Hi, I'd like us to build a benchtop biolayer interferometry analyzer with 16 channels. Biotech and university labs buy from our catalogue, and they want to watch proteins bind without labels or pumps. The machine picks up 16 disposable fibre tips at once, dips them into a plate and reads the light that comes back. I expect to sell 150 a year. Build cost should stay below $30,000, and tooling for the whole machine below $60,000.

It has to take one rack of 96 tips, a sample plate and a reagent plate, about 0.3 kg together. All three have the standard footprint, 127.76 x 85.48 mm, with wells at 9 mm. The tips are fixed: a hub 6 mm across and 16 mm long with a 3.1 mm bore, and 17 mm of fibre below it. Both plates are held at 30 to 37 °C in a room at 18 to 25 °C, warm within 15 minutes, and stirred at up to 1,500 rpm while we read. Room light mustn't reach the tips. Some labs load by robot, so a gripper must be able to set plates down from straight above, with nothing in its way. Nothing that a hand can reach while it's open may push with more than 100 N. Used tips should end up in something washable, and 40 ml of spilt sample has to come out without tools.

It gets 1 m of bench width, 900 mm of depth and 850 mm under a shelf, including whatever holds it to the bench, because some customers are in earthquake country. Keep it under 85 kg. It runs from our separate 24 V, 15 A supply and should draw no more than 195 W.

---

**Where the plates go**

Two needs pull against each other: a dark, closed chamber for reading, and open space above the plates for a gripper. So the plates have to come out. Three nests stand in a row at 140 mm pitch on a stage that travels 290 mm in Y. When presented, the plates' rear edges stand 50 mm ahead of the fascia, and the foremost part of the stage is still 52 mm behind the front of the housing.

Since the stage needs Y anyway, it also serves as the Y axis of the assay, and the head only needs X and Z. I could put X on the stage too and leave the head still. That needs 426 mm of stage and drip tray plus 410 mm of travel, 836 mm between the side frames. It would just fit the metre of bench, but the shaker would ride on two stacked slides. The outermost pairs of columns lie 2 x 140 + 90 = 370 mm apart, and the head's 410 mm covers them.

The door is the harder choice. The opening runs from 364 to 616 mm above the bench. A flap hinged at its top sweeps through the gripper's space, and one hinged at its foot comes down over the plates. A panel that slides up needs another 252 mm and reaches 868 mm, above the 850 mm shelf. So the door is an arc of 270 mm radius that turns 76° down into a hollow chin, with 6 mm between the two skins at the front.

A tension spring holds the door shut, outweighing it by 0.4 to 0.6 N m. At full current the gearmotor could open it with 0.2 x 50 x 0.73 = 7.3 N m, which is over 100 N on a hand within about 70 mm of the pivot. So a divider on its driver holds the current to a fifth, for 1.5 N m: over twice what the spring asks, and 100 N only within 15 mm, inside the arm's hub. The motor's coupling drives fully that way only, and slips at 0.6 N m when shutting. A finger at the door's edge then feels (0.6 + 0.6) / 0.27 = 4.4 N, and 13 N even at 90 mm from the pivot. An aluminium tube joins the two door arms, so the ABS shell needn't carry torque from one to the other.

**Sixteen tips, one push**

Each tip sits on its own sprung picker, which seats it with 7 to 9 N. All 16 take up to 144 N, and the head's 6.5 kg helps on the way down. Z has a 2 mm lead. With a mean thread diameter of 11 mm its slope is 2 / (π x 11) = 0.06, below the friction I expect, so the screw locks itself and needs no brake. At an assumed efficiency of 0.3, 300 N takes 300 x 0.002 / (2π x 0.3) = 0.32 N m from a 1.2 N m stepper.

The bad case is a rack that sits too high. I limit the motor's current so that Z stalls at about 420 N, which with the head's weight puts 480 N on the pickers. The keeper plate above them is slotted so that fibres can be laid in, and only 3.7 mm of its width is left at each row. The moment there is 240 x 41 - 60 x 72 = 5,520 N mm, and at 10 mm thickness the stress is 5,520 / (3.7 x 10² / 6) = 90 MPa. 6061-T6 carries that about three times over. The rack's nest stands directly on the shaker's base, so this force bypasses the shaker's bearings.

Lamp and spectrometers ride in a box on the head. Leaving them in the frame would save 16 x 95 g = 1.5 kg of moving spectrometers, but every fibre would flex with each move. I accept the mass.

X and Y use 10 mm leads. Their 150 N takes about 0.48 N m at half efficiency, so all three axes share one stepper frame, bearing housing, coupling and end block. X moves 10.5 kg, and 2 m/s² needs only 21 N plus friction. Unless the door is shut, gates on the controller switch off X, Z, the tip stripper and the shaker, and hold Y to 70 N.

**Shaking warm plates under still fibres**

An eccentric with 0.5 mm throw drives the platform, and three idler cranks carry it and keep it from turning. A fibre 0.6 mm thick in a 6.9 mm well keeps more than 2 mm to the wall. At 1,500 rpm, the 1.15 kg of platform, nests and plates pull with 1.15 x 0.0005 x 157² = 14 N. A steel counterweight cancels that force to within 4%. It lies about 40 mm below the moving mass, so a rocking couple of some 0.6 N m remains. A filled plate of 0.1 kg pulls with 1.2 N, against 6 N from each spring clip.

Each heated nest has a 40 W foil. Nest, plate and 19 ml of liquid hold about 460 J/K, so 19 K takes 460 x 19 / 40 = 220 s before losses. Phenolic spacers keep the heat from the platform. Heaters, shaker, lamp, fans and spectrometers add up to 127 W, which leaves 68 W for drives and electronics.

**Making 150 a year**

The tooling limit settles the skin. Injection tools for a front 800 mm wide would use up the budget, so bezel, chin and door are pressure-formed ABS, trimmed and painted. That asks for draft and generous radii. The cabinet is punched, laser-cut and folded 2 mm aluminium. Only the small waste bin gets an injection tool, because it has to be seamless and washable.

The frame is 10 mm aluminium plate, laser-cut and then milled, with dowels setting the positions. The mass limit rules out steel of the same thickness: the base alone would grow from 9.4 to 27.4 kg and take a 74 kg machine past 85. Rails lie against milled shoulders. Small shafts, pickers and cranks are turned from stainless 303. Rails, screws, motors, bearings, spectrometers, lamp and fibre bundle are bought.

Black liners cover those windows of the side frames that open into the chamber, and a rubber lip closes the door's upper edge. Three energy chains carry the leads to stage, carriage and head. The head's 5 mm trunk bends at 42 mm radius in the Z chain, but at 35 mm in the X chain, and must be rated for 7 times its thickness. The fibres never enter a chain.

**Putting it together, and getting back in**

Drives, shaker, door and optics box are built on the bench. With the right side frame drawn out 1 mm, deck and gantry are lowered onto rest pins, then doweled and bolted. The optics box follows, then bulkhead, chin, bezel and covers. Each lead nut is tightened last, on its mounted axis, so it finds its own line. The side covers hook over pegs below. The drip tray lifts off two pegs and draws out to the front. The stage has to stop about 170 mm out for this: fully out, it leaves the tray 38 mm to the open door, and over 100 mm are needed.

**Against the brief**

- 16 tips at once, one rack and two plates on the standard footprint, 0.3 kg together: met, though at the rack only 1 mm of Z travel is left to spare, so a lower rack is a weak spot. I assumed hubs that end 40.5 mm above the nest's floor. The buyer has to confirm that, or Z needs more travel.
- Space: met. It is 869 of 1,000 mm wide with its bench anchor, 803 of 900 mm deep over the sockets, with 97 mm left for plugs, and 770 of 850 mm high.
- Mass under 85 kg: met by estimate. I budgeted 68 kg, and the pieces add up to about 74 kg.
- 1,500 rpm: to be tested. The drive is rated for it, but the rocking couple may disturb the readings. If it does, the crank needs a second weight.
- 30 to 37 °C within 15 minutes: to be tested. There is no cooling, so 30 °C relies on the room staying at 25 °C or below, and on the machine's own heat warming the chamber by less than 5 K. The airflow for that has to be worked out.
- Robot loading from above: to be tested. The fascia is 50 mm from the plates, but the waste bin stands 15 mm behind the rack and the sample plate, with its rim 12 mm above the plate's top. It must be made lower than that top before release. Seating a plate against its clips is to be tested too.
- 100 N on a hand: met by calculation at the door, which opens with 1.5 / 0.27 = 6 N at its edge. The stage is held to 70 N by its current, but a screw of 0.7 instead of half efficiency would make that 98 N, so the limit has to be set by measurement. The shaker's peak of 0.12 N m could push with 0.12 / 0.0005 = 240 N over the 1 mm orbit, which is why the interlock cuts it as well. Whether the door opens reliably on a fifth of its motor's current is to be tested.
- Room light: to be tested.
- Washable bin: met, by a seamless polypropylene tub that lifts out. 40 ml spill: missed in part, the rest to be tested. The tray holds about 0.14 l by estimate and comes out without tools, but drops that fall into its slots pass it. Before release, the slots must be shielded, so that these drops land in the tray too. How is still to be worked out: only 6 mm lie between tray and nests, the tray needs 3 mm of them to lift off its pegs, and the heater leads hang through the same slots.
- Bench anchor: missed in part. A steel strap runs from a screw-down pad to the left outrigger, and is bolted under it with two M5 screws while the base is still bare. Only one M3 screw holds it in the plastic pad. Taped to the chin, it would hold no more than a 4 mm shell. But it sits beside the left front foot, so it hardly resists tipping to the left or forward. The strap also covers one of the pad's four holes, which leaves three for screws into the bench. Whether one strap holds 74 kg in an earthquake, and where others must go, has to be worked out before release.
- 24 V, 15 A: met, behind a 10 A fuse. 195 W: to be tested.
- Build and tooling cost: not costed. Quotes have to show $30,000 and $60,000 before release. Formed skins, one shared drive kit and plate parts without castings serve it.

What is still to be worked out isn't in the model yet: it lacks the shields over the slots, the lower bin and any further strap.

One service cost remains: whenever the bezel has been off, the door's stop cam has to be set again.

design.py (build123d, millimetres) builds the pieces and their assembly, and ends with product, the parts list, where each made piece names the folder of its shop programs. Its other words: bodies: what moves as one, the first standing still; joins: how the copies of a body hold; joints: a tree, each at 0 in the pose drawn; after: joints that move first; holds_by: the pair that keeps a setting, or hand, or load; stops: copies that meet at the end of a range; loops: pins that close a linkage; couples: gears, screws, belts and cables; springs: their two ends; cables: drawn only; order: each copy with the way it comes from, and how far; show: about six seconds of the product at work; comes_out: pulls right out; yearly: how many are made in a year; spec: the ratings, loads, sizes and flows of such a product; drives: what moves each axis; tools: tool points with their payload; unit: two parts of one bought reducer or screw; tolerances: datums, sizes and fits that matter, by piece. Part 1 of 5:

FILE: design.py
"""Benchtop biolayer interferometry analyzer, 16 channels.

A head with 16 fibre pickers travels in X and Z under an optics box that carries the lamp and 16 spectrometers. A stage with a
sensor rack and two heated, shaken microplates travels in Y and comes out through a door that turns down into the chin.
"""
from collections import namedtuple
from functools import cache
from math import cos, dist, hypot, radians, sin, sqrt, tan

from build123d import *


# ---------------------------------------------------------------- Skin
WIDTH, HEIGHT, REAR_Y = 800, 770, 400
SKIRT_Z = 22  # lower edge of all covers
SEAM_Y = -70  # between the formed front and the sheet-metal cabinet
LAP_Z = 744  # lower edge of the top cover
GAP = 0.5  # in every seam
SHEET, BEND_R = 2, 2
EDGE_BREAK = 0.3  # on the cut edges of covers and base that a hand meets
EDGE_R = 8  # along the top and bottom of the cabinet
WALL, DRAFT = 4, 1.2  # of bezel and chin
BEZEL_Y = -172
SWEEP_R, SWEEP_FROM, SWEEP_RUN_OUT = 800, -60, 10  # the bezel sweeps back to the left, and runs out beyond its side
BEZEL_CORNER_R = (35, 50)  # left, right
SURROUND_X, SURROUND_Z, SURROUND_Y = 294, (356, 672), -185  # raised frame that carries the fascia
SURROUND_R, SURROUND_ROOT_R = 12, 4
FASCIA_T, FASCIA_MARGIN = 2, 11
WINDOW_HALF, WINDOW_Z = (242, 239), 616  # the door's opening, at its foot and at its head
CHIN_X, CHIN_FRONT_Y, CHIN_RIM_Z = 100, -400, 364
CHIN_R, CHIN_CENTRE_Z, CHIN_CORNER_R, CHIN_HEEL_R = 332, 342, 26, 150
CHEEK_Y, CHEEK_Z, CHEEK_R = -183, 419, 54  # the chin's cheeks sweep up to the bezel
SHAFT_NOTCH = (-140, 335)  # in the chin's right cheek, y and z
VENT_Y, VENT_Z = (44, 250), (141, 622)  # middles of the four fields
VENT_SLOT, VENT_PITCH, VENT_COUNT = (26, 3), (32, 8), (5, 20)
COVER_FLANGE, COVER_FLANGE_Y, COVER_ROOT = 26, (-38, 370), 5.5
TOP_FLANGE_X, TOP_FLANGE_Z = 370, 748
STATUS_X, STATUS_Z, STATUS_PITCH, STATUS_SLOT = 200, 510, 24, (24, 4)  # three lamps right of the door
STRAP_Y, STRAP_W, STRAP_T, STRAP_REACH, STRAP_FOOT, STRAP_Z = -98, 28, 3, 92, 46, 7  # it lies against the left outrigger, behind the front foot
PAD_AT, PAD_SIZE, BUCKLE_AT, BUCKLE_SIZE = (-440, -120), (58, 84, 4), (2, 12), (32, 58, 15)
PAD_HOLES, ANCHOR_HOLE = (42, 64), 4.5

# ---------------------------------------------------------------- Door
BAY_X = -150  # middle of door, chin and stage
PIVOT_Y, PIVOT_Z = -120, 350
DOOR_R, DOOR_HALF, DOOR_WALL, DOOR_CORNER_R = 270, 241, 3.6, 24
DOOR_ARC, DOOR_LEAN, DOOR_SWING = 80, 38, 76  # its middle leans 38 degrees above level when shut
DOOR_EDGE, DOOR_SLOPE = DOOR_R * sin(radians(45 - DOOR_ARC / 2)), tan(radians(1.5))  # where its edges lie, and its cheeks' draft
SEAL_L, LIP_STEP, LIP_Z = 2 * DOOR_HALF - 20, 12, (-24, 5, 26)
LIP_TAPE = (0.8, 15)  # acrylic foam, between lip and bezel
SEAL_FOOT, SEAL_TIP = (1, -8, 2), (4.8, -3.4)  # thickness, lower and upper edge; the lip's tip, as the shut door bends it
SHUT_SENSOR, SHUT_GAP, DOOR_FLAG = (190, -17), 1.5, (20, 16, 14)  # the stop cam sets the gap; the flag's width, legs and slope
ARM_INNER, ARM_WIDTH, ARM_FOOT, ARM_REACH, ARM_HUB, ARM_SCREWS_AT = 223.3, 30, 30, 200, 16, (48, 78)
ARM_BOSS, ARM_CRANK = (-19, -5), 180  # each arm's end is cranked inward, clear of the door's corner
TUBE, TUBE_R = (20, 2, 436), 249  # joins the arms, so that the shell carries no torque
PIVOT_D, PIVOT_X, DOOR_MOTOR_X = 10, (-372, 104), 167
LEVER_X, LEVER_R, LEVER_ANGLE, LEVER_HUB, LEVER_BLADE = 115.3, 45, 30, (24, 14), (14, 8.5)
DOOR_SHAFT_X, DOOR_SHAFT_END, DOOR_MOTOR_SHAFT = (72, 148), 13, 22  # its end is turned down for the coupling
DOOR_RATIO, DOOR_ROTOR_D, DOOR_ROTOR_Z = 50, 5, (-104, -5)  # the stepper's shaft runs from its encoder into the planet carrier
CROSS_PIN, CROSS_PIN_X = 4, 7  # through the hubs of the right arm and the lever
DOOR_SENSOR_R, DOOR_SENSOR_LEAD = 32, 9  # the lever passes 1.3 over the sensor, and trips it 4 degrees before the door is open
DOOR_STOP, DOOR_STOP_REACH = (8, 20), 42  # the left arm meets a cam when shut and a pin when open, so that a push on the door spares the shaft
STOP_CAM, STOP_CAM_THROW, TOMMY_HOLE = (12, 12, 9.5), 0.5, (3.2, 7.5)  # head and spigot; it moves the door's edge by 3 each way
LARGE_WASHER = (4.3, 12, 1)  # ISO 7093
PROXIMITY = (26, 8, 5.5)  # a flat inductive sensor
SPRING_X, SPRING_ANCHOR_Y, DOOR_SPRING_D, DOOR_SPRING_WIRE = 141, 60, 20, 2  # it outweighs the door by 0.4 to 0.6 N m all the way

# ---------------------------------------------------------------- Frame
PLATE = 10
FRAME_X, FRAME_Y = 376, (-66, REAR_Y - SHEET)  # between the uprights
BASE_Z, DECK_Z, UPRIGHT_TOP = 25, 230, LAP_Z - GAP - SHEET
DECK_REAR, DECK_SHOULDER_Y, DECK_NOSE_Y, DECK_NOSE_HALF = 150, -166, -315, 165  # the door's tube swings past its nose
DECK_TONGUE = (102, 190, -164)  # carries the door drive
POST_X, POST_DEPTH = CHIN_X - 24, 60
BRIDGE_Y, BRIDGE_Z, BRIDGE_HEIGHT, SHELF_DEPTH = 175, 585, 190, 70
BULKHEAD_Y, BULKHEAD_TOP, BULKHEAD_FOOT_Y, THIN = BRIDGE_Y + PLATE + SHELF_DEPTH, 764, 130, 1.5
UPRIGHT_WINDOWS = ((-25, 135, 60, 200), (160, 365, 60, 200), (-25, 140, 255, 725), (165, 245, 255, 465), (280, 365, 255, 725))
MOTOR_WINDOW = (186, 250, 550, 620)  # the X motor comes out through it
LINER_LAP = 12  # beyond the windows
TOP_RAIL = (20, 20, 4)  # aluminium angle
FOOT_X, FOOT_Y, FRONT_FOOT = 330, (-140, 350), (40, 10)
OUTRIGGER, OUTRIGGER_REAR, OUTRIGGER_STEP = (50, 15), 45, 5  # carries a front foot out under the skirt
DECK_RESTS, GANTRY_RESTS, PEG_REACH = (-58, 140), (180, 245), 6
CLEAT_REACH, CLEAT_WIDTH, CLEAT_TAIL, CLEAT_HOLE, BOND = 32, 30, 6, 6.6, 0.1  # the wide hole lets the seams be set
GROMMET_HOLE, GROMMET_BORE = 25, 19
DECK_LEAD_HOLE, DECK_LEAD_SLOT = (122, -45, 20), (14, 32, -33)  # for the door's leads, and ahead of the Y chain
SADDLE_WINDOW, SADDLE_REACH = 18, 24.5
WIRE_CLIP, WIRE_CLIP_WINDOW, WIRE_CLIP_REACH = 16, (12, 6), 4.5
FRONT_RUN_X, FRONT_RUN_Z, LIP_RUN_X = 240, 653, -3  # the leads of door sensor and status lamps lie along the bezel's wall, 85 ahead of the head
FAN, FAN_PITCH, SMALL_FAN, SMALL_FAN_PITCH = 80, 71.5, 40, 32
SOCKET_D = 20

# ---------------------------------------------------------------- Drive kit of X, Y and Z
# Its own x runs along the screw toward the motor, from the housing's inner face; its z rises from the plate that carries it.
SCREW_D, SCREW_Z, JOURNAL_D, JOURNAL_L = 12, 30, 8, 39  # ISO 2904, pitch 2: the journal lies within the core of 9.5
HOUSING, HOUSING_STEP = (66, 60, 60), (25, 46)
COUPLING, COUPLING_X, COUPLING_SCREWS = (25, 30), 27, [(8, 3.5, 5.5), (8, 3.5, 24.5)]
SPIDER_D, SLIP_CASE_D = 23, 28
BEARING_608, BEARING_626 = (8, 22, 7), (6, 19, 6)  # ISO 15
SEAT_PLAY, JOURNAL_PRESS = 0.02, 0.005  # outer rings slide in; k5
SPACER, CAP, CAP_GAP = (11.5, 6), (38, 26, 3), 0.2  # the fixed bearings stand proud, so that the cap bears on them
END_BLOCK, END_BEARING_X, END_FLOAT, END_SHOULDER = 14, 3, 0.5, (9, 2)
BRACKET, BRACKET_Z, BRACKET_LEG = (30, 58), (10, 46), 14
NUT_FLANGE, NUT_BARREL, NUT_CIRCLE, NUT_FLOAT = (32, 4), (18, 24), 26, 0.8  # the nut finds its place, and is then screwed tight
BUMPER, BUMPER_AT, FLAG_T = 8, (24, 14), 1
NUT_ROOM = BRACKET[0] / 2 + BUMPER  # from the nut's middle to the face that stops it
NEMA23, NEMA23_PITCH, NEMA23_PILOT, ENCODER = 56.4, 47.14, 38.1, (40, 18)  # NEMA ICS 16, size 23
Rail = namedtuple("Rail", "width height pitch top block_width block_length holes")
RAIL_15, RAIL_12 = Rail(15, 10, 40, 16, 32, 42.1, (20, 25)), Rail(12, 8, 25, 13, 27, 34.7, (15, 20))  # miniature series
RAIL_SEAT, RAIL_SINK = 1, 4.5
CHAIN_END, CHAIN_INSIDE, CHAIN_EAR = (30, 35, 13), (25, 9), (21, 5)  # an energy chain's bracket

# ---------------------------------------------------------------- Stage
Y_RANGE, Y_LEAD, Y_NUT = (-280, 10), 10, 40
Y_RAIL_HALF, Y_RAIL_MIDDLE, Y_RAIL_L, Y_BLOCKS_AT = 140, -95, 440, (-10, 90)
STAGE_Z, STAGE_T, STAGE_HALF, STAGE_Y = DECK_Z - RAIL_SEAT + RAIL_15.top, 8, 205, (-50, 152)
STAGE_TOP = STAGE_Z + STAGE_T
PILLAR, PILLAR_X, PILLAR_Y = 35, (-315, -140, 25), 38
SHAKER_BASE_Z, SHAKER_BASE_T, SHAKER_DEPTH = STAGE_TOP + PILLAR, 6, 96
SHAKER_TOP = SHAKER_BASE_Z + SHAKER_BASE_T
NEST_PITCH = 140
SHAKER_X, THROW = BAY_X + NEST_PITCH / 2, 0.5  # an orbit of 1 mm
PLATFORM_Z, PLATFORM_T, PLATFORM_L = SHAKER_TOP + 25, 8, 258
IDLER_XY = ((-108, -20), (-108, 20), (108, 0))  # three idler cranks carry the platform and keep it from turning
IDLER_HOUSING, IDLER_SEAT, IDLER_RELIEF, IDLER_COLLAR = (26, 23), 2, 15, (9.5, 4)
IDLER_FLOAT = 0.4  # each housing finds its place under the turning platform, and is then screwed tight
CUSHION, CUSHION_SQUEEZE = 25, 0.2  # rubber round each idler's upper bearing takes up heat and unequal throws
ECCENTRIC_D, ECCENTRIC_H, ECCENTRIC_BORE, SHAKER_SHAFT = 14, 15, 11, 6
WEIGHT_R, WEIGHT_T, INDEX_GAP = 24.5, 8, 1.5
NEST, NEST_FLOOR, NEST_Z, NEST_HOLES = (138, 94), 8, PLATFORM_Z + PLATFORM_T + 14, (100, 72)
SEAT_Z, SPACER_D = NEST_Z + NEST_FLOOR, 10
MICROPLATE, WELL_PITCH, PLATE_FLANGE, PLATE_STEP = (127.76, 85.48, 14.35), 9, 2.4, 1.35  # ANSI/SLAS 1 to 4
GUIDE_H, GUIDE_LAND, GUIDE_SLOPE, GUIDE_PLAY = 7.5, 3, 30, 0.8  # the front guides pass the largest plate
GUIDES_REAR, GUIDES_FRONT, GUIDE_RIGHT = (22, 57), (39, 57), 20  # they leave the corners free, and room for a gripper's fingers and for those of the next nest's clip
CLIP_T, CLIP_W, CLIP_R, CLIP_X, CLIP_BITE = 0.5, 8, 2, 27, 0.8
CLIP_FOOT, CLIP_ARM = 16, 3  # narrow arms keep the leaf soft
CLIP_KNEE, CLIP_RAMP, CLIP_SLOPE, CLIP_RECESS = 1.6, 5.5, 30, 36
CLIP_TIP, CLIP_TIP_R = 2.6, 1  # turned over and rounded, below the tops of the guides
HEATER, HEATER_LEAD_X = (110, 56, 0.4), 28
TRAY_X, TRAY_Y, TRAY_Z, TRAY_CORNER_R = (-208, 218), (-68, 56), SHAKER_TOP + PILLAR, 5.5
TRAY_H, TRAY_FLOOR, TRAY_RIM, TRAY_GRIP, TRAY_LAND, TRAY_POST_X = 6, 1.5, 2.5, 10, 9, (-140, 210)
TRAY_SLOT, TRAY_LEAD_Y, TRAY_PEG = 13, -11, 3  # it is lifted off two pegs, and drawn out to the front
SPLASH_X, SPLASH_Y, SPLASH_RISE = (-52, 62), (-44, 36), 60  # over the stage board
BIN, BIN_AT, BIN_WALL, BIN_SEAT, BIN_DRAFT = (70, 84, 125), (-225, 102), 2, 3, 1
BIN_RELIEF = 12  # in its seat, for the stub of its sprue
Y_CHAIN_X, Y_CHAIN_RISE = -80, 60

# ---------------------------------------------------------------- Gantry and head
HEAD_X = BAY_X - 5 * WELL_PITCH  # over the first two columns of the sample plate
X_RANGE, X_LEAD, X_NUT = (-147, 263), 10, 58
X_RAIL_HALF, X_RAIL_MIDDLE, X_RAIL_L, X_BLOCK_HALF = 65, -59, 600, 55
BOX_MIDDLE, BOX_WIDTH, BOX_HALF_DEPTH = 78, 200, 72  # the optics box, from the pickers
CARRIAGE_X = HEAD_X + BOX_MIDDLE
CARRIAGE_Y = BRIDGE_Y + RAIL_SEAT - RAIL_15.top - PLATE
CARRIAGE_HALF, CARRIAGE_Z = 95, (400, 705)
Z_RANGE, Z_LEAD = (-70, 0), 2
Z_RAIL_HALF, Z_RAIL_MIDDLE, Z_RAIL_L, Z_BLOCKS_AT = 80, 510, 200, (505, 585)
Z_PLATE_T, Z_PLATE_Z, Z_NOTCH = 8, (456, 690), (66, 474)
Z_PLATE_Y = CARRIAGE_Y + RAIL_SEAT - RAIL_12.top - Z_PLATE_T
Z_EARS, Z_EAR_SEAT = (90, 12), 0.5
Z_CHAIN_X, Z_CHAIN_Z, Z_CHAIN_R, Z_CHAIN_HALF, Z_CHAIN_FOOT = 26, 645, 42, 28, 34  # it hangs right of the optics box, and bends at 8.4 times its thicker lead
Z_LEADS, CLAMP_BACK, CLAMP_BAND, CLAMP_LEG = ((5, -5), (4, 5)), 35, (10, 1.2), (8, 13)  # trunk and stripper lead, each with its lane and a P-clip at both ends
BOX_FLOOR_Z, BOX_SHELF_Z, BOX_TOP, BOX_PLATE, BOX_SIDE = 477, 620, 728, 8, 5
HEAD_BLOCK, HEAD_BAR, HEAD_EAR, HEAD_EAR_Y = (30, 142, 14), 118, 8, 65
HEAD_BLOCK_Z = BOX_FLOOR_Z - HEAD_BLOCK[2]
PICKER_NOSE, PICKER_NECK, PICKER_SHANK, PICKER_BORES = (3, 5.5), (4.4, 5.5), 5, (1.6, 3.2)  # a hub seats on the neck, 0.1 short of the polished face
PICKER_COLLAR, PICKER_SPRING, PICKER_TRAVEL, PICKER_TOP = (7.8, 2), (7.6, 0.6, 10), 2, 35
KEEPER, KEEPER_SLOT, KEEPER_POST_Y, KEEPER_RISE = (18, 90, 10), 3.6, 41, PICKER_COLLAR[1] + PICKER_SPRING[2]
STRIPPER_T, STRIPPER_STROKE, STRIPPER_ROD_Y, ACTUATOR_X = 3, 9, 52, 30
STRIPPER_HOLE, STRIPPER_MOUTH = 4.9, 6.1  # countersunk on top, to lead the plate back onto the pickers' necks
STRIPPER_ROD, STRIPPER_GUIDE, STRIPPER_SPRING = 6, (8, 11, 50), (10, 0.7, 24)  # the guides are long enough not to cock under the actuator
SPECTROMETER, SPECTROMETER_PITCH, BANK_Y, SLIT_Y = (18, 56, 50), 20, 38, 22
LAMP_Z, LAMP_HOUSING, LAMP_NOSE, LAMP_CIRCLE, LAMP_D, LAMP_SEAT = 560, (64, 54), (16, 25), 43, 35, 18  # MR11 lamp
FERRULE_D, LAMP_CAP_T, LAMP_SPRING = 6, 3, (15, 0.9, 6)
CONDENSER, CONDENSER_Z, FOCUS_Z = (12, 1.6, 5.8), 8, -11  # it images the filament on the fibres, at an aperture of 0.25
LAMP_BACK = LAMP_HOUSING[1] - LAMP_SPRING[2]
X_CHAIN_Y, X_CHAIN_Z, CHAIN_BRACKET_T, CHAIN_BRACKET_LEG = 220, 750, 3, 64
TIP_HUB, TIP_FIBRE, TIP_GRIP, RACK_Z = 16, (0.6, 17), 0.08, SEAT_Z + 34.5  # tips are picked 1 above the end of the Z travel

# ---------------------------------------------------------------- Boards
Board = namedtuple("Board", "size holes ports")
BOARD_T, STANDOFF, HUB_STANDOFF = 1.6, 10, 60
AXES = ("y", "x", "z")
CONTROLLER = Board((190, 120), [(x, y) for x in (-90, 0, 90) for y in (-55, 55)], {
    "door drive": (-72, 42), "y drive": (-48, 42), "x drive": (-24, 42), "z drive": (24, 42), "stripper drive": (48, 42), "power": (76, 42),
    "stage": (-72, -44), "y home": (-50, -44), "y encoder": (-31, -44), "door encoder": (-12, -44), "door shut": (18, -44), "door open": (36, -44), "status": (56, -44),
    "chamber fan": (-84, 18), "upper fan": (-84, 2), "lower fan": (-84, -14), "usb": (76, -44),
    "head": (82, 22), "z sense": (82, 6), "x encoder": (82, -10), "x home": (82, -26)})
DRIVER = Board((64, 56), [(x, y) for x in (-27, 27) for y in (-23, 23)], {"input": (0, -19), "motor": (0, 19)})
STAGE_BOARD = Board((88, 54), [(x, y) for x in (-39, 39) for y in (-22, 22)], {
    "trunk": (-16, 15), "heater 1": (-22, -18), "heater 2": (22, -18), "shaker": (0, -18), "index": (20, 17)})
HUB = Board((194, 62), [(x, y) for x in (-91, 91) for y in (-22, 22)] + [(0, 0)], {
    "trunk": (-68, 2), "stripper": (-40, 0), "lamp": (86, -7), "fan": (86, 7),
    **{f"channel {8 * bank + k + 1}": (SPECTROMETER_PITCH * (k - 3.5), y) for bank, y in enumerate((-24, 24)) for k in range(8)}})
STATUS = Board((44, 76), [(-15, -30), (15, 30)], {"lead": (10, -12)})

# ================================================================ Helpers
UP, DOWN, LEFT, RIGHT, FRONT, REAR = (0, 0, 1), (0, 0, -1), (-1, 0, 0), (1, 0, 0), (0, -1, 0), (0, 1, 0)
STANDING, HANGING = (Align.CENTER, Align.CENTER, Align.MIN), (Align.CENTER, Align.CENTER, Align.MAX)
SLOPE = tan(radians(DRAFT))
PITCH = {2.5: 0.45, 3: 0.5, 4: 0.7, 5: 0.8, 6: 1}  # ISO 261, coarse
CLEARANCE = {2.5: 2.9, 3: 3.4, 4: 4.5, 5: 5.5, 6: 6.6}  # ISO 273, medium
COUNTERBORE = {3: 6.5, 4: 8, 5: 10}
LEAD_IN = 0.4  # at the mouth of every reamed or bored hole
DOWEL = (5, 20)


def frame(origin, x=RIGHT, z=UP):
    return Location(Plane(origin, x_dir=x, z_dir=z))


def grid(xs, ys, zs):
    """All points with these coordinates; a single number stands for itself."""
    xs, ys, zs = (v if isinstance(v, (tuple, list)) else [v] for v in (xs, ys, zs))
    return [(x, y, z) for x in xs for y in ys for z in zs]


def both(size, middle=0):
    return (middle - size, middle + size)


def row(count, pitch, middle=0):
    return [middle + pitch * (k - (count - 1) / 2) for k in range(count)]


def polar(r, angle):
    return (r * cos(radians(angle)), r * sin(radians(angle)))


def on(outward, points):
    """Places on a face that looks that way."""
    return [Location(Plane(p, z_dir=outward)) for p in points]


def each(frames, places):
    return [f * p for f in frames for p in places]


def within(at, places):
    """The places as a piece that stands at `at` sees them."""
    return [at.inverse() * p for p in places]


def span(xs, ys, radius=0, mode=Mode.ADD):
    """A rectangle of the sketch, by its limits."""
    with Locations((sum(xs) / 2, sum(ys) / 2)):
        if radius:
            RectangleRounded(abs(xs[1] - xs[0]), abs(ys[1] - ys[0]), radius, mode=mode)
        else:
            Rectangle(abs(xs[1] - xs[0]), abs(ys[1] - ys[0]), mode=mode)


def block(xs, ys, zs, mode=Mode.ADD):
    """A box of the part, by its limits."""
    with Locations((sum(xs) / 2, sum(ys) / 2, sum(zs) / 2)):
        Box(abs(xs[1] - xs[0]), abs(ys[1] - ys[0]), abs(zs[1] - zs[0]), mode=mode)


def disc(d, z0, z1, at=(0, 0), mode=Mode.ADD):
    with Locations((*at, (z0 + z1) / 2)):
        Cylinder(d / 2, abs(z1 - z0), mode=mode)


def holes(places, d, depth, lead_in=0):
    with Locations(*places):
        Cylinder(d / 2, depth, align=HANGING, mode=Mode.SUBTRACT)
        if lead_in:
            Cone(d / 2, d / 2 + lead_in, lead_in, align=HANGING, mode=Mode.SUBTRACT)


def corners(sketch, *points):
    return [min(sketch.vertices(), key=lambda v: dist((v.X, v.Y), p)) for p in points]


def turned(*profile):
    """A solid of revolution about z, from (diameter, z) points."""
    with BuildPart() as piece:
        with BuildSketch(Plane.XZ):
            with BuildLine():
                Polyline(*[(d / 2, z) for d, z in profile], close=True)
            make_face()
        revolve(axis=Axis.Z)
    return piece.part


def bent(points, t, r):
    """The section of a bent sheet, from the corners of its middle line."""
    ways = [(Vector(b) - Vector(a)).normalized() for a, b in zip(points, points[1:])]
    turns = list(zip([ways[0], *ways], [*ways, ways[-1]]))
    mitres = [Vector(-(a + b).Y, (a + b).X) * (t / 2 / (1 + a.dot(b))) for a, b in turns]
    with BuildSketch() as section:
        with BuildLine():
            Polyline(*[Vector(p) + m for p, m in zip(points, mitres)], *[Vector(p) - m for p, m in zip(points, mitres)][::-1], close=True)
        make_face()
        for p, m, (a, b) in list(zip(points, mitres, turns))[1:-1]:
            inward = m if a.cross(b).Z > 0 else -m
            fillet(corners(section, tuple(Vector(p) + inward)[:2]), r)
            fillet(corners(section, tuple(Vector(p) - inward)[:2]), r + t)
    return section.sketch


def tap_for(at, *names, through=False):
    """Tapped holes for these screws, drilled three pitches past their tips."""
    for name in names:
        s = SCREWS[name]
        holes(within(at, s.places), s.d, s.length + (10 if through else round(3 * PITCH[s.d] + 0.6, 1)))


def clear_for(at, *names, sunk=False):
    """Clearance holes for these screws, with their counterbores or countersinks."""
    for name in names:
        s = SCREWS[name]
        places = within(at, s.places)
        holes(places, CLEARANCE[s.d], s.length)
        with Locations(*places):
            if sunk:
                Cylinder(COUNTERBORE[s.d] / 2, 7, align=STANDING, mode=Mode.SUBTRACT)
            if s.standard == "ISO10642":
                Cone(s.d / 2, 1.12 * s.d, 0.62 * s.d, align=HANGING, mode=Mode.SUBTRACT)


def ream_for(at, dowels, behind=0, pointed=False):
    """Reamed holes for dowels, in the piece whose face lies so far behind their outer ends."""
    holes([p * Pos(0, 0, -behind) for p in within(at, dowels)], DOWEL[0], DOWEL[1] - behind + 2, LEAD_IN)
    if pointed:
        with Locations(*[p * Pos(0, 0, -DOWEL[1] - 2) for p in within(at, dowels)]):
            Cone(0, DOWEL[0] / 2, 0.3 * DOWEL[0], align=HANGING, mode=Mode.SUBTRACT)


def rail_seats(at, rails, rail, length):
    """Shallow seats, each with one shoulder that the rail lies against."""
    with BuildSketch(*[Plane(p) for p in within(at, rails)]) as seats:
        with Locations((0, 1.5)):
            RectangleRounded(length + 12, rail.width + 3, 4.5)
    extrude(seats.sketch, amount=RAIL_SEAT, mode=Mode.SUBTRACT)


def grille(x, y, d, mode=Mode.SUBTRACT):
    """Slots in front of a fan."""
    for dy in row(9, 8):
        count = 3 if hypot(33, dy) < d / 2 else 2 if hypot(21, dy) < d / 2 else 1
        with Locations(*[(sx, y + dy) for sx in row(count, 24, x)]):
            Rectangle(20, 5, mode=mode)


# ================================================================ Where everything stands
OUTER_X = FRAME_X + PLATE
BASE_AT, DECK_AT = Pos(0, 0, BASE_Z), Pos(0, 0, DECK_Z - PLATE)
UPRIGHTS = [frame((x, 0, 0), REAR, RIGHT) for x in (-OUTER_X, FRAME_X)]
POST_AT = frame((POST_X, FRAME_Y[0], BASE_Z + PLATE), REAR, RIGHT)
BRIDGE_AT = frame((0, BRIDGE_Y + PLATE, BRIDGE_Z), RIGHT, FRONT)
SHELF_Z = both(BRIDGE_HEIGHT / 2 - PLATE / 2, BRIDGE_Z)
SHELVES = [Pos(0, BRIDGE_Y + PLATE, z - PLATE / 2) for z in SHELF_Z]
SHELF_TOP = BRIDGE_Z + BRIDGE_HEIGHT / 2
BULKHEAD_AT = Pos(0, BULKHEAD_Y, DECK_Z)
LINERS = [frame((x, 0, 0), REAR, RIGHT) for x in (-OUTER_X - THIN, OUTER_X)]
TOP_RAILS = [frame((0, SEAM_Y + GAP - TOP_RAIL[2], UPRIGHT_TOP)), frame((0, FRAME_Y[1], UPRIGHT_TOP), LEFT)]
SIDE_COVERS = [Pos(x, 0, 0) for x in both(WIDTH / 2)]
TOP_COVER_AT, REAR_AT = Pos(0, 0, HEIGHT), frame((0, REAR_Y, 0), RIGHT, FRONT)
FRONT_AT = Pos(0, SEAM_Y, 0)  # bezel and chin
FASCIA_AT = frame((0, SURROUND_Y, 0), RIGHT, FRONT)
LENS_AT = frame((STATUS_X, SURROUND_Y + WALL, STATUS_Z), RIGHT, FRONT)
STATUS_AT = LENS_AT * Pos(0, 0, -10) * Pos(0, 0, -BOARD_T)
LIP_AT = Pos(BAY_X, SURROUND_Y + WALL, WINDOW_Z)
STRAP_AT = Pos(-WIDTH / 2, STRAP_Y, 0)
ANCHOR_AT = Pos(*PAD_AT, 0)
CLEATS = ([frame((-WIDTH / 2, SEAM_Y, z), LEFT, DOWN) for z in (100, 280)] + [Pos(CHIN_X, SEAM_Y, z) for z in (90, 170)]
          + [frame((-WIDTH / 2, SEAM_Y, z), LEFT, DOWN) for z in (470, 630)] + [Pos(WIDTH / 2, SEAM_Y, z) for z in (100, 400, 680)])
FEET = [Pos(p) for p in grid(both(FOOT_X), FOOT_Y[1], BASE_Z)]
OUTRIGGERS = [Pos(p) for p in grid(both(FOOT_X), 0, BASE_Z - OUTRIGGER[1])]
REAR_FANS = [frame((x, REAR_Y - SHEET, z), RIGHT, FRONT) for x, z in ((-280, 130), (-280, 620))]
CHAMBER_FAN = frame((220, BULKHEAD_Y + THIN, 380), RIGHT, REAR)  # well to the right of the open wells
SOCKETS = [frame((x, REAR_Y, 90), RIGHT, REAR) for x in (250, 310)]  # supply, computer
GROMMETS = [frame((x, BULKHEAD_Y, z), RIGHT, REAR) for x, z in ((-110, 700), (330, 530))]
DECK_BUSH_AT = Pos(*DECK_LEAD_HOLE[:2], DECK_Z)
SADDLES = [frame((g.position.X, BULKHEAD_Y + THIN, z), RIGHT, REAR) for g, heights in zip(GROMMETS, ((400, 600), (320, 450))) for z in heights]
BASE_SADDLES = [Pos(FRONT_RUN_X, y, BASE_Z + PLATE) for y in (-40, 70)]
FRONT_WALL_Y = (SURROUND_Y + WALL, BEZEL_Y + WALL)  # behind the fascia, and below it
BEZEL_CLIPS = ([frame((x, FRONT_WALL_Y[0], FRONT_RUN_Z), UP, REAR) for x in (50, 160)]
               + [frame((FRONT_RUN_X, y, z), RIGHT, REAR) for y, heights in zip(FRONT_WALL_Y, ((600, 510, 420), (320, 210, 100))) for z in heights])
LIP_CLIP = frame((LIP_RUN_X, FRONT_WALL_Y[0] + LIP_STEP + THIN, WINDOW_Z - 11), RIGHT, REAR)

Y_KIT = frame((BAY_X, Y_NUT + Y_RANGE[1] + NUT_ROOM, DECK_Z - PLATE), REAR, DOWN)
X_KIT = frame((CARRIAGE_X + X_NUT + X_RANGE[1] + NUT_ROOM, BRIDGE_Y + PLATE, BRIDGE_Z), RIGHT, REAR)
Z_KIT = frame((CARRIAGE_X, CARRIAGE_Y, BRIDGE_Z + NUT_ROOM), UP, FRONT)
KITS, RANGES, LEADS = [Y_KIT, X_KIT, Z_KIT], [Y_RANGE, X_RANGE, Z_RANGE], [Y_LEAD, X_LEAD, Z_LEAD]
SCREW_SPANS = [high - low + 2 * NUT_ROOM for low, high in RANGES]  # between housing and end block
NUT_BRACKETS = [kit * Pos(-NUT_ROOM - high, 0, 0) for kit, (low, high) in zip(KITS, RANGES)]
END_BLOCKS = [kit * Pos(-length, 0, 0) for kit, length in zip(KITS, SCREW_SPANS)]
KIT_DOWELS = each(KITS, on(DOWN, grid(28, both(24), -PLATE)))
END_DOWELS = each(END_BLOCKS, on(DOWN, grid(-END_BLOCK / 2, both(11), -PLATE)))


def along_screw(x):
    return frame((x, 0, SCREW_Z), REAR, RIGHT)


Y_RAILS = [frame((x, Y_RAIL_MIDDLE, DECK_Z - RAIL_SEAT), REAR) for x in both(Y_RAIL_HALF, BAY_X)]
X_RAILS = [frame((X_RAIL_MIDDLE, BRIDGE_Y + RAIL_SEAT, z), RIGHT, FRONT) for z in both(X_RAIL_HALF, BRIDGE_Z)]
Z_RAILS = [frame((x, CARRIAGE_Y + RAIL_SEAT, Z_RAIL_MIDDLE), UP, FRONT) for x in both(Z_RAIL_HALF, CARRIAGE_X)]
Y_BLOCKS = each(Y_RAILS, [Pos(y - Y_RAIL_MIDDLE, 0, 0) for y in Y_BLOCKS_AT])
X_BLOCKS = each(X_RAILS, [Pos(x - X_RAIL_MIDDLE, 0, 0) for x in both(X_BLOCK_HALF, CARRIAGE_X)])
Z_BLOCKS = each(Z_RAILS, [Pos(z - Z_RAIL_MIDDLE, 0, 0) for z in Z_BLOCKS_AT])

DOOR_AT = frame((BAY_X, PIVOT_Y, PIVOT_Z), RIGHT, (0, -cos(radians(DOOR_LEAN)), sin(radians(DOOR_LEAN))))
DOOR_SHELL_AT, DOOR_ARMS = DOOR_AT * Rot(45, 0, 0), [DOOR_AT * Rot(0, 0, turn) * Pos(ARM_INNER, 0, 0) for turn in (180, 0)]


def on_pivot(x, angle=0):
    return frame((x, PIVOT_Y, PIVOT_Z), REAR, RIGHT) * Rot(0, 0, angle)


PIVOT_BRACKETS, DOOR_MOTOR_BRACKET_AT, LEVER_AT = [on_pivot(x) for x in PIVOT_X], on_pivot(DOOR_MOTOR_X), on_pivot(LEVER_X, LEVER_ANGLE)
DOOR_SHAFT_AT = on_pivot(DOOR_SHAFT_X[0], 90 - DOOR_LEAN)
CROSS_PINS = [DOOR_ARMS[1] * on(REAR, [(CROSS_PIN_X, ARM_WIDTH / 2, 0)])[0], LEVER_AT * on(REAR, [(0, LEVER_HUB[0] / 2, CROSS_PIN_X)])[0]]
BUSHES = [frame((PIVOT_X[0], PIVOT_Y, PIVOT_Z), REAR, LEFT), on_pivot(PIVOT_X[1] + PLATE)]
TUBE_AT = DOOR_AT * Pos(0, 0, TUBE_R)
TUBE_PINS = each(DOOR_ARMS, on(REAR, [(sum(ARM_BOSS) / 2, ARM_WIDTH / 2, TUBE_R)]))
DOOR_SENSORS = [LIP_AT * frame((SHUT_SENSOR[0], LIP_STEP, SHUT_SENSOR[1]), RIGHT, FRONT),  # shut, at the door's own edge
                on_pivot(PIVOT_X[1] + PLATE, LEVER_ANGLE + DOOR_SWING + DOOR_SENSOR_LEAD) * Pos(DOOR_SENSOR_R, 0, 0) * Rot(0, 0, -90)]  # open
DOOR_FLAG_Y = DOOR_SENSORS[0].position.Y - PROXIMITY[2] - SHUT_GAP
DOOR_FLAG_AT = Pos(BAY_X + SHUT_SENSOR[0], DOOR_FLAG_Y, PIVOT_Z + sqrt((DOOR_R - DOOR_WALL) ** 2 - (PIVOT_Y - DOOR_FLAG_Y) ** 2))
DOOR_STOPS = [on_pivot(PIVOT_X[0] + PLATE, 180 - DOOR_LEAN + turn) * Pos(DOOR_STOP_REACH, side * (ARM_WIDTH + d) / 2, 0)
              for turn, side, d in ((0, -1, STOP_CAM[0]), (DOOR_SWING, 1, DOOR_STOP[0]))]
STOP_CAM_AT = DOOR_STOPS[0] * Pos(-STOP_CAM_THROW, 0, -PLATE)
SPRING_POSTS = [LEVER_AT * Pos(LEVER_R, 0, LEVER_HUB[1]), Pos(SPRING_X, SPRING_ANCHOR_Y, DECK_Z)]
SPRING_ENDS = [(p * Pos(0, 0, SPRING_X - LEVER_X - LEVER_HUB[1])).position for p in SPRING_POSTS]
DOOR_SPRING_WAY = (SPRING_ENDS[1] - SPRING_ENDS[0]).normalized()
DOOR_SPRING_L = round((SPRING_ENDS[1] - SPRING_ENDS[0]).length, 1)

STAGE_AT, SHAKER_BASE_AT = Pos(BAY_X, 0, STAGE_Z), Pos(BAY_X, 0, SHAKER_BASE_Z)
PLATFORM_AT = Pos(SHAKER_X, 0, PLATFORM_Z)
CRANK_AT = Pos(SHAKER_X - THROW, 0, 0)
WEIGHT_AT, ECCENTRIC_AT = CRANK_AT * Pos(0, 0, SHAKER_TOP + 1), CRANK_AT * Pos(0, 0, PLATFORM_Z - ECCENTRIC_H)
PILLARS = on(UP, grid(PILLAR_X, both(PILLAR_Y), STAGE_TOP))
IDLER_HOUSINGS = [CRANK_AT * Pos(x, y, SHAKER_TOP - IDLER_SEAT) for x, y in IDLER_XY]
IDLERS = each(IDLER_HOUSINGS, [Pos(0, 0, IDLER_HOUSING[1])])
IDLER_PINS = [PLATFORM_AT * Pos(x, y, 0) for x, y in IDLER_XY]
INDEX_AT = CRANK_AT * Pos(-WEIGHT_R - INDEX_GAP - 4, 0, SHAKER_TOP) * Rot(0, 0, 90)
NESTS = [Pos(x, 0, NEST_Z) for x in row(3, NEST_PITCH, BAY_X)]  # rack, sample plate, reagent plate
NEST_FEET = on(UP, grid(both(NEST_HOLES[0] / 2), both(NEST_HOLES[1] / 2), 0))
CLIPS = each(NESTS, [Pos(0, CLIP_BITE - MICROPLATE[1] / 2, 0), Rot(0, 0, -90) * Pos(0, CLIP_BITE - MICROPLATE[0] / 2, 0)])  # front, left end
TRAY_AT = Pos(BAY_X, 0, TRAY_Z)
HEATERS = [NESTS[1], NESTS[2] * Rot(0, 0, 180)]  # their leads hang through the platform's windows
TRAY_POSTS = each([TRAY_AT], on(UP, grid(TRAY_POST_X, both(PILLAR_Y), -PILLAR)))
Y_CHAIN = [Pos(Y_CHAIN_X, 0, DECK_Z) * Rot(0, 0, 90), Pos(Y_CHAIN_X, 135, STAGE_TOP + Y_CHAIN_RISE) * Rot(0, 0, 90)]
X_CHAIN = [Pos(-60, X_CHAIN_Y, SHELF_TOP), Pos(CARRIAGE_X - 20, X_CHAIN_Y, X_CHAIN_Z)]
CHAIN_FEET = on(UP, grid(0, both(CHAIN_EAR[0]), 0))

CARRIAGE_AT = frame((CARRIAGE_X, CARRIAGE_Y + PLATE, BRIDGE_Z), RIGHT, FRONT)
CHAIN_BRACKET_AT = Pos(X_CHAIN[1].position.X, CARRIAGE_Y + PLATE, X_CHAIN_Z)
Z_PLATE_AT = frame((CARRIAGE_X, Z_PLATE_Y + Z_PLATE_T, BRIDGE_Z), RIGHT, FRONT)
BOX_X = both(BOX_WIDTH / 2, CARRIAGE_X)
BOX_SIDES = [frame((x, 0, BOX_FLOOR_Z), REAR, RIGHT) for x in (BOX_X[0] - BOX_SIDE, BOX_X[1])]
BOX_FLOOR_AT, BOX_SHELF_AT = Pos(HEAD_X, 0, BOX_FLOOR_Z), Pos(CARRIAGE_X, 0, BOX_SHELF_Z)
BOX_COVER_AT, BOX_BACK_AT = Pos(CARRIAGE_X, 0, BOX_FLOOR_Z), frame((CARRIAGE_X, BOX_HALF_DEPTH + THIN, BOX_FLOOR_Z), RIGHT, FRONT)
Z_CHAIN = [frame((Z_CHAIN_X, y, Z_CHAIN_Z), DOWN, FRONT) for y in (CARRIAGE_Y, CARRIAGE_Y - 2 * Z_CHAIN_R)]
Z_CHAIN_ENDS = [Z_CHAIN[0], Z_CHAIN[1] * Pos(0, 0, CHAIN_END[2]) * Rot(180, 0, 0)]  # both are screwed down outside the loop
Z_CHAIN_BRACKET_AT = Pos(BOX_X[1] + BOX_SIDE, Z_CHAIN_ENDS[1].position.Y - CHAIN_BRACKET_T, Z_CHAIN_Z + CLAMP_BACK / 2)
CLAMPS = [[end * Pos(-CLAMP_BACK, side * lane, 0) * Rot(0, 0, 90 if side * lane > 0 else -90) for end, side in zip(Z_CHAIN_ENDS, (1, -1))] for d, lane in Z_LEADS]
CARRIAGE_CLIP = CHAIN_BRACKET_AT * Pos(0, 20, 0) * Rot(0, 0, 90)
HEAD_BLOCK_AT, STRIPPER_AT = Pos(HEAD_X, 0, HEAD_BLOCK_Z), Pos(HEAD_X, 0, HEAD_BLOCK_Z - STRIPPER_T)
PICKERS = [Pos(p) for p in grid(row(2, WELL_PITCH, HEAD_X), row(8, WELL_PITCH), HEAD_BLOCK_Z)]
PICKER_SPRINGS = each(PICKERS, [Pos(0, 0, HEAD_BLOCK[2] + PICKER_COLLAR[1])])
KEEPER_AT, KEEPER_POSTS = Pos(HEAD_X, 0, BOX_FLOOR_Z + KEEPER_RISE), on(UP, grid(HEAD_X, both(KEEPER_POST_Y), BOX_FLOOR_Z))
STRIPPER_RODS = [Pos(HEAD_X, y, HEAD_BLOCK_Z) for y in both(STRIPPER_ROD_Y)]
SPRING_SEATS = each(STRIPPER_RODS, [Pos(0, 0, STRIPPER_GUIDE[2])])
ACTUATOR_AT = Pos(HEAD_X + ACTUATOR_X, 0, BOX_FLOOR_Z + BOX_PLATE)
HEAD_DOWELS = on(UP, [(HEAD_X + 9 * side, HEAD_EAR_Y * side, BOX_FLOOR_Z + BOX_PLATE) for side in (-1, 1)])
SPECTROMETERS = [Pos(x, side * BANK_Y, BOX_SHELF_Z + BOX_PLATE) * Rot(0, 0, 90 - 90 * side) for side in (-1, 1) for x in row(8, SPECTROMETER_PITCH, CARRIAGE_X)]
LAMP_AT = frame((BOX_X[1] + BOX_SIDE, 0, LAMP_Z), REAR, RIGHT)
BOX_FAN_AT = frame((BOX_X[1] + BOX_SIDE, 25, 660), REAR, RIGHT)
BOX_LEAD_Y, BOX_LEAD_Z, BUSH_HOLE = (0, 60), (708, 710), 16  # for lamp and fan, and for the leads of the Z chain
BOX_BUSHES = [frame((BOX_X[1] + BOX_SIDE, y, z), REAR, RIGHT) for y, z in zip(BOX_LEAD_Y, BOX_LEAD_Z)]
BOX_CLIPS = [frame((x, BOX_HALF_DEPTH, BOX_LEAD_Z[1]), UP, FRONT) for x in both(35, CARRIAGE_X + 10)]

CONTROLLER_AT = Pos(60, 230, BASE_Z + PLATE + STANDOFF)
DRIVERS = [Pos(CONTROLLER_AT.position.X + x, 335, BASE_Z + PLATE + STANDOFF) for x in row(5, 72, -50)]  # door, y, x, z, stripper
STAGE_BOARD_AT, HUB_AT = Pos(0, 92, STAGE_TOP + STANDOFF), Pos(CARRIAGE_X, 0, BOX_SHELF_Z + BOX_PLATE + HUB_STANDOFF)


def board_holes(boards, board, z):
    return each(boards, on(UP, [(x, y, z) for x, y in board.holes]))


COUPLINGS, SLIP_COUPLING_AT = each(KITS, [along_screw(COUPLING_X)]), on_pivot(DOOR_SHAFT_X[1] - 12)


def rail_screws(rails, rail, length):
    return each(rails, on(UP, grid(row(length // rail.pitch, rail.pitch), 0, rail.height - RAIL_SINK)))


def block_screws(blocks, rail):
    return each(blocks, on(UP, grid(both(rail.holes[0] / 2), both(rail.holes[1] / 2), rail.top + 5)))


def through_uprights(points, beyond=0):
    return on(LEFT, [(-OUTER_X - beyond, *p) for p in points]) + on(RIGHT, [(OUTER_X + beyond, *p) for p in points])


def through_box_sides(points):
    return on(LEFT, [(BOX_X[0] - BOX_SIDE, *p) for p in points]) + on(RIGHT, [(BOX_X[1] + BOX_SIDE, *p) for p in points])


def circle_of(count, d, z, start=90):
    return on(UP, [(*polar(d / 2, start + 360 * k / count), z) for k in range(count)])


BASE_MID, DECK_MID, BRIDGE_MID = BASE_Z + PLATE / 2, DECK_Z - PLATE / 2, BRIDGE_Y + PLATE / 2
BASE_DOWELS = through_uprights([(y, BASE_MID) for y in (40, 290)])
DECK_DOWELS = through_uprights([(y, DECK_MID) for y in (-15, 95)])
BRIDGE_DOWELS = through_uprights([(BRIDGE_MID, z) for z in both(35, BRIDGE_Z)])
# Deck and gantry lie on these pins, with their dowel holes in line; the last pin keeps the gantry upright.
REST_PINS = through_uprights([(y, DECK_Z - PLATE - DOWEL[0] / 2) for y in DECK_RESTS] + [(y, SHELF_TOP - BRIDGE_HEIGHT - DOWEL[0] / 2) for y in GANTRY_RESTS]
                             + [(BRIDGE_Y - DOWEL[0] / 2, SHELF_TOP - PLATE)])
BASE_STANDOFFS = board_holes([CONTROLLER_AT], CONTROLLER, -STANDOFF) + board_holes(DRIVERS, DRIVER, -STANDOFF)
STAGE_STANDOFFS, HUB_STANDOFFS = board_holes([STAGE_BOARD_AT], STAGE_BOARD, -STANDOFF), board_holes([HUB_AT], HUB, -HUB_STANDOFF)
CHAIN_STANDOFFS = each([Y_CHAIN[1] * Pos(0, 0, -Y_CHAIN_RISE)], CHAIN_FEET)
SPLASH_STANDOFFS, SPLASH_AT = board_holes([STAGE_BOARD_AT], STAGE_BOARD, BOARD_T), STAGE_BOARD_AT * Pos(0, 0, BOARD_T + SPLASH_RISE)
FAN_CORNERS = grid(both(FAN_PITCH / 2), both(FAN_PITCH / 2), 0)
SIDE_SCREW_Y, PEG_X, PEG_Z = (-20, 165, 350), (-300, 0, 300), 754.5
COVER_PEGS = on(DOWN, grid(both(FRAME_X + PLATE / 2), SIDE_SCREW_Y, BASE_Z - PEG_REACH))  # a side cover's lower flange hooks over them

# Each screw's place is the middle of the face under its head. Both pieces that it joins take their holes from this table.
Screws = namedtuple("Screws", "standard d length places")
CAP_HEAD, BUTTON, COUNTERSUNK, SET, TAPPING = "ISO4762", "ISO7380", "ISO10642", "ISO4026", "TAPPING"
SCREWS = {
    "Foot screw": Screws(CAP_HEAD, 6, 16, each(FEET, on(DOWN, [(0, 0, -7)]))),
    "Outrigger screw": Screws(CAP_HEAD, 6, 25, each(OUTRIGGERS, on(DOWN, grid(0, (-40, 30), 0)))),
    "Base screw": Screws(CAP_HEAD, 5, 20, through_uprights([(y, BASE_MID) for y in (-45, 100, 230, 375)])),
    "Deck screw": Screws(CAP_HEAD, 5, 20, through_uprights([(y, DECK_MID) for y in (-45, 40, 125)])),
    "Bridge screw": Screws(CAP_HEAD, 5, 20, through_uprights([(BRIDGE_MID, z) for z in row(3, 65, BRIDGE_Z)])),
    "Shelf end screw": Screws(CAP_HEAD, 5, 20, through_uprights([(y, z) for y in (205, 240) for z in SHELF_Z])),
    "Shelf screw": Screws(CAP_HEAD, 5, 20, on(FRONT, grid(row(4, 200), BRIDGE_Y, SHELF_Z))),
    "Post foot screw": Screws(CAP_HEAD, 5, 20, on(DOWN, grid(POST_X + PLATE / 2, (-52, -20), BASE_Z))),
    "Post head screw": Screws(CAP_HEAD, 5, 20, on(UP, grid(POST_X + PLATE / 2, (-52, -20), DECK_Z))),
    "Cleat screw": Screws(BUTTON, 5, 16, each(CLEATS, on(RIGHT, [(OUTER_X - WIDTH / 2 + CLEAT_TAIL, 20, 0)]))),
    "Liner screw": Screws(BUTTON, 4, 8, through_uprights([(-32, 330), (-32, 560), (-32, 715), (152, 330), (152, 690), (257, 330), (265, BRIDGE_Z)], THIN)),
    "Bulkhead foot screw": Screws(BUTTON, 4, 8, on(UP, grid((-364, 120, 364), 140, DECK_Z + THIN))),
    "Bulkhead screw": Screws(BUTTON, 4, 8, on(REAR, grid(row(3, 320), BULKHEAD_Y + THIN, SHELF_Z))),
    "Top rail screw": Screws(BUTTON, 4, 12, each(TOP_RAILS, on(UP, grid(both(FRAME_X + PLATE / 2), TOP_RAIL[0] - 6, TOP_RAIL[2])))),
    "Top cover peg": Screws(CAP_HEAD, 4, 10, on(FRONT, grid(PEG_X, SEAM_Y + GAP - TOP_RAIL[2], PEG_Z))),
    "Top cover screw": Screws(BUTTON, 4, 8, on(REAR, grid(PEG_X, REAR_Y, PEG_Z))),
    "Side cover top screw": Screws(BUTTON, 4, 8, on(UP, grid(both(FRAME_X + PLATE / 2), SIDE_SCREW_Y, LAP_Z - GAP))),
    "Rear panel screw": Screws(BUTTON, 4, 8, on(REAR, grid(both(FRAME_X + PLATE / 2), REAR_Y, (80, 290, 500, 710)) + grid(both(130), REAR_Y, BASE_MID))),
    "Rear fan screw": Screws(BUTTON, 4, 8, each([f * Pos(0, 0, -SHEET) for f in REAR_FANS], on(DOWN, FAN_CORNERS))),
    "Chamber fan screw": Screws(BUTTON, 4, 8, each([CHAMBER_FAN * Pos(0, 0, -THIN)], on(DOWN, FAN_CORNERS))),
    "Strap screw": Screws(COUNTERSUNK, 3, 10, each([STRAP_AT], on(DOWN, [(8 - STRAP_FOOT, 0, 0.5)]))),
    "Anchor screw": Screws(BUTTON, 5, 12, each([STRAP_AT], on(DOWN, grid(both(13, WIDTH / 2 - FOOT_X), 0, STRAP_Z)))),
    "Base board screw": Screws(BUTTON, 3, 6, each(BASE_STANDOFFS, [Pos(0, 0, STANDOFF + BOARD_T)])),
    "Status board screw": Screws(TAPPING, 2.9, 9.5, each([STATUS_AT], on(DOWN, [(x, y, 0) for x, y in STATUS.holes]))),

    # drive kits, in the order Y, X, Z
    "Housing screw": Screws(CAP_HEAD, 5, 20, each(KITS, on(DOWN, grid((10, 46), both(24), -PLATE)))),
    "End block screw": Screws(CAP_HEAD, 5, 20, each(END_BLOCKS, on(DOWN, grid(-END_BLOCK / 2, both(23), -PLATE)))),
    "Motor screw": Screws(CAP_HEAD, 5, 16, each(KITS, on(RIGHT, grid(HOUSING[0] + 5, both(NEMA23_PITCH / 2), both(NEMA23_PITCH / 2, SCREW_Z))))),
    "Bearing cap screw": Screws(CAP_HEAD, 3, 10, each(KITS, on(LEFT, grid(-CAP[2] - CAP_GAP, both(15), SCREW_Z)))),
    "Home sensor screw": Screws(CAP_HEAD, 3, 8, each(KITS, on(UP, grid(9, both(12), HOUSING_STEP[1] + 3)))),
    "Lead nut screw": Screws(CAP_HEAD, 3, 10, each([b * along_screw(-BRACKET[0] / 2) * Rot(180, 0, 0) for b in NUT_BRACKETS], circle_of(3, NUT_CIRCLE, NUT_FLANGE[1]))),
    "Flag screw": Screws(BUTTON, 3, 6, each(NUT_BRACKETS, on(UP, grid(both(5), 11, BRACKET_Z[1] + FLAG_T)))),
    "Coupling screw": Screws(CAP_HEAD, 3, 10, each(COUPLINGS, on(REAR, COUPLING_SCREWS))),
    "Y bracket screw": Screws(CAP_HEAD, 4, 12, on(UP, grid(BAY_X, both(8, Y_NUT), STAGE_Z + 3.5))),
    "X bracket screw": Screws(CAP_HEAD, 4, 12, on(FRONT, grid(both(8, CARRIAGE_X + X_NUT), CARRIAGE_Y + PLATE - 3.5, BRIDGE_Z))),
    "Z bracket screw": Screws(CAP_HEAD, 4, 20, on(FRONT, grid(both(39, CARRIAGE_X), Z_PLATE_Y + Z_EAR_SEAT - Z_EARS[1], both(8, BRIDGE_Z)))),
    "Y rail screw": Screws(CAP_HEAD, 3, 12, rail_screws(Y_RAILS, RAIL_15, Y_RAIL_L)),
    "X rail screw": Screws(CAP_HEAD, 3, 12, rail_screws(X_RAILS, RAIL_15, X_RAIL_L)),
    "Z rail screw": Screws(CAP_HEAD, 3, 10, rail_screws(Z_RAILS, RAIL_12, Z_RAIL_L)),
    "Y block screw": Screws(CAP_HEAD, 3, 8, block_screws(Y_BLOCKS, RAIL_15)),
    "X block screw": Screws(CAP_HEAD, 3, 8, block_screws(X_BLOCKS, RAIL_15)),
    "Z block screw": Screws(CAP_HEAD, 3, 8, block_screws(Z_BLOCKS, RAIL_12)),
    "Chain end screw": Screws(CAP_HEAD, 3, 10, each([c * Pos(0, 0, CHAIN_EAR[1]) for c in Y_CHAIN + X_CHAIN + Z_CHAIN_ENDS], CHAIN_FEET)),
    "Chain bracket screw": Screws(BUTTON, 4, 12, each([CHAIN_BRACKET_AT], on(REAR, grid(both(12), CHAIN_BRACKET_T, 8 - CHAIN_BRACKET_LEG)))),
    "Z chain bracket screw": Screws(BUTTON, 4, 8, each([Z_CHAIN_BRACKET_AT], on(RIGHT, grid(CHAIN_BRACKET_T, Z_CHAIN_FOOT - 10, both(16))))),
    "Cable clamp screw": Screws(BUTTON, 4, 8, [places[end] * Pos(d / 2 + CLAMP_LEG[0], 0, 2 * CLAMP_BAND[1]) for end in (0, 1) for (d, lane), places in zip(Z_LEADS, CLAMPS)]),
    # door
    "Door bracket screw": Screws(CAP_HEAD, 5, 20, on(DOWN, grid([x + PLATE / 2 for x in (*PIVOT_X, DOOR_MOTOR_X)], both(20, PIVOT_Y), DECK_Z - PLATE))),
    "Door motor screw": Screws(CAP_HEAD, 4, 16, each([DOOR_MOTOR_BRACKET_AT * Rot(180, 0, 0)], circle_of(4, 35, 0, 45))),
    "Slip coupling screw": Screws(CAP_HEAD, 3, 10, each([SLIP_COUPLING_AT], on(REAR, COUPLING_SCREWS))),
    "Stop cam screw": Screws(BUTTON, 4, 8, [DOOR_STOPS[0] * Pos(0, 0, LARGE_WASHER[2])]),
    "Door sensor screw": Screws(CAP_HEAD, 3, 8, each(DOOR_SENSORS, on(UP, grid(both(8), 0, 2.5)))),
    "Door arm screw": Screws(COUNTERSUNK, 3, 10, each(DOOR_ARMS, on((1, 0, DOOR_SLOPE), [(DOOR_HALF - ARM_INNER - DOOR_SLOPE * r, 0, r) for r in ARM_SCREWS_AT]))),
    # stage
    "Pillar screw, thread lock": Screws(CAP_HEAD, 4, 12, each(PILLARS, [Pos(0, 0, PILLAR + SHAKER_BASE_T)])),
    "Shaker motor screw, thread lock": Screws(COUNTERSUNK, 3, 10, each([CRANK_AT], on(UP, grid(both(15.5), both(15.5), SHAKER_TOP)))),
    "Idler screw, thread lock": Screws(CAP_HEAD, 5, 12, each(IDLER_HOUSINGS, on(DOWN, [(0, 0, IDLER_SEAT - SHAKER_BASE_T)]))),
    "Index sensor screw": Screws(CAP_HEAD, 3, 8, each([INDEX_AT], on(UP, grid(both(8), 0, 2.5)))),
    "Crank set screw, thread lock": Screws(SET, 3, 4, on(RIGHT, [(SHAKER_X - THROW + SHAKER_SHAFT / 2 + 3.5, 0, z) for z in (SHAKER_TOP + 1 + WEIGHT_T / 2, PLATFORM_Z - ECCENTRIC_H + 5)])),
    "Rack nest screw, thread lock": Screws(CAP_HEAD, 4, 60, each([NESTS[0] * Pos(0, 0, 3.6)], NEST_FEET)),
    "Plate nest screw, thread lock": Screws(CAP_HEAD, 4, 25, each([n * Pos(0, 0, 3.6) for n in NESTS[1:]], NEST_FEET)),
    "Clip screw, thread lock": Screws(BUTTON, 3, 6, each(CLIPS, on(FRONT, grid(both(4), -CLIP_T, NEST_FLOOR / 2)))),
    "Tray peg, thread lock": Screws(SET, 4, 10, each(TRAY_POSTS[::2], [Pos(0, 0, PILLAR + TRAY_PEG)])),
    "Splash cover screw": Screws(BUTTON, 3, 6, each(SPLASH_STANDOFFS, [Pos(0, 0, SPLASH_RISE + THIN)])),
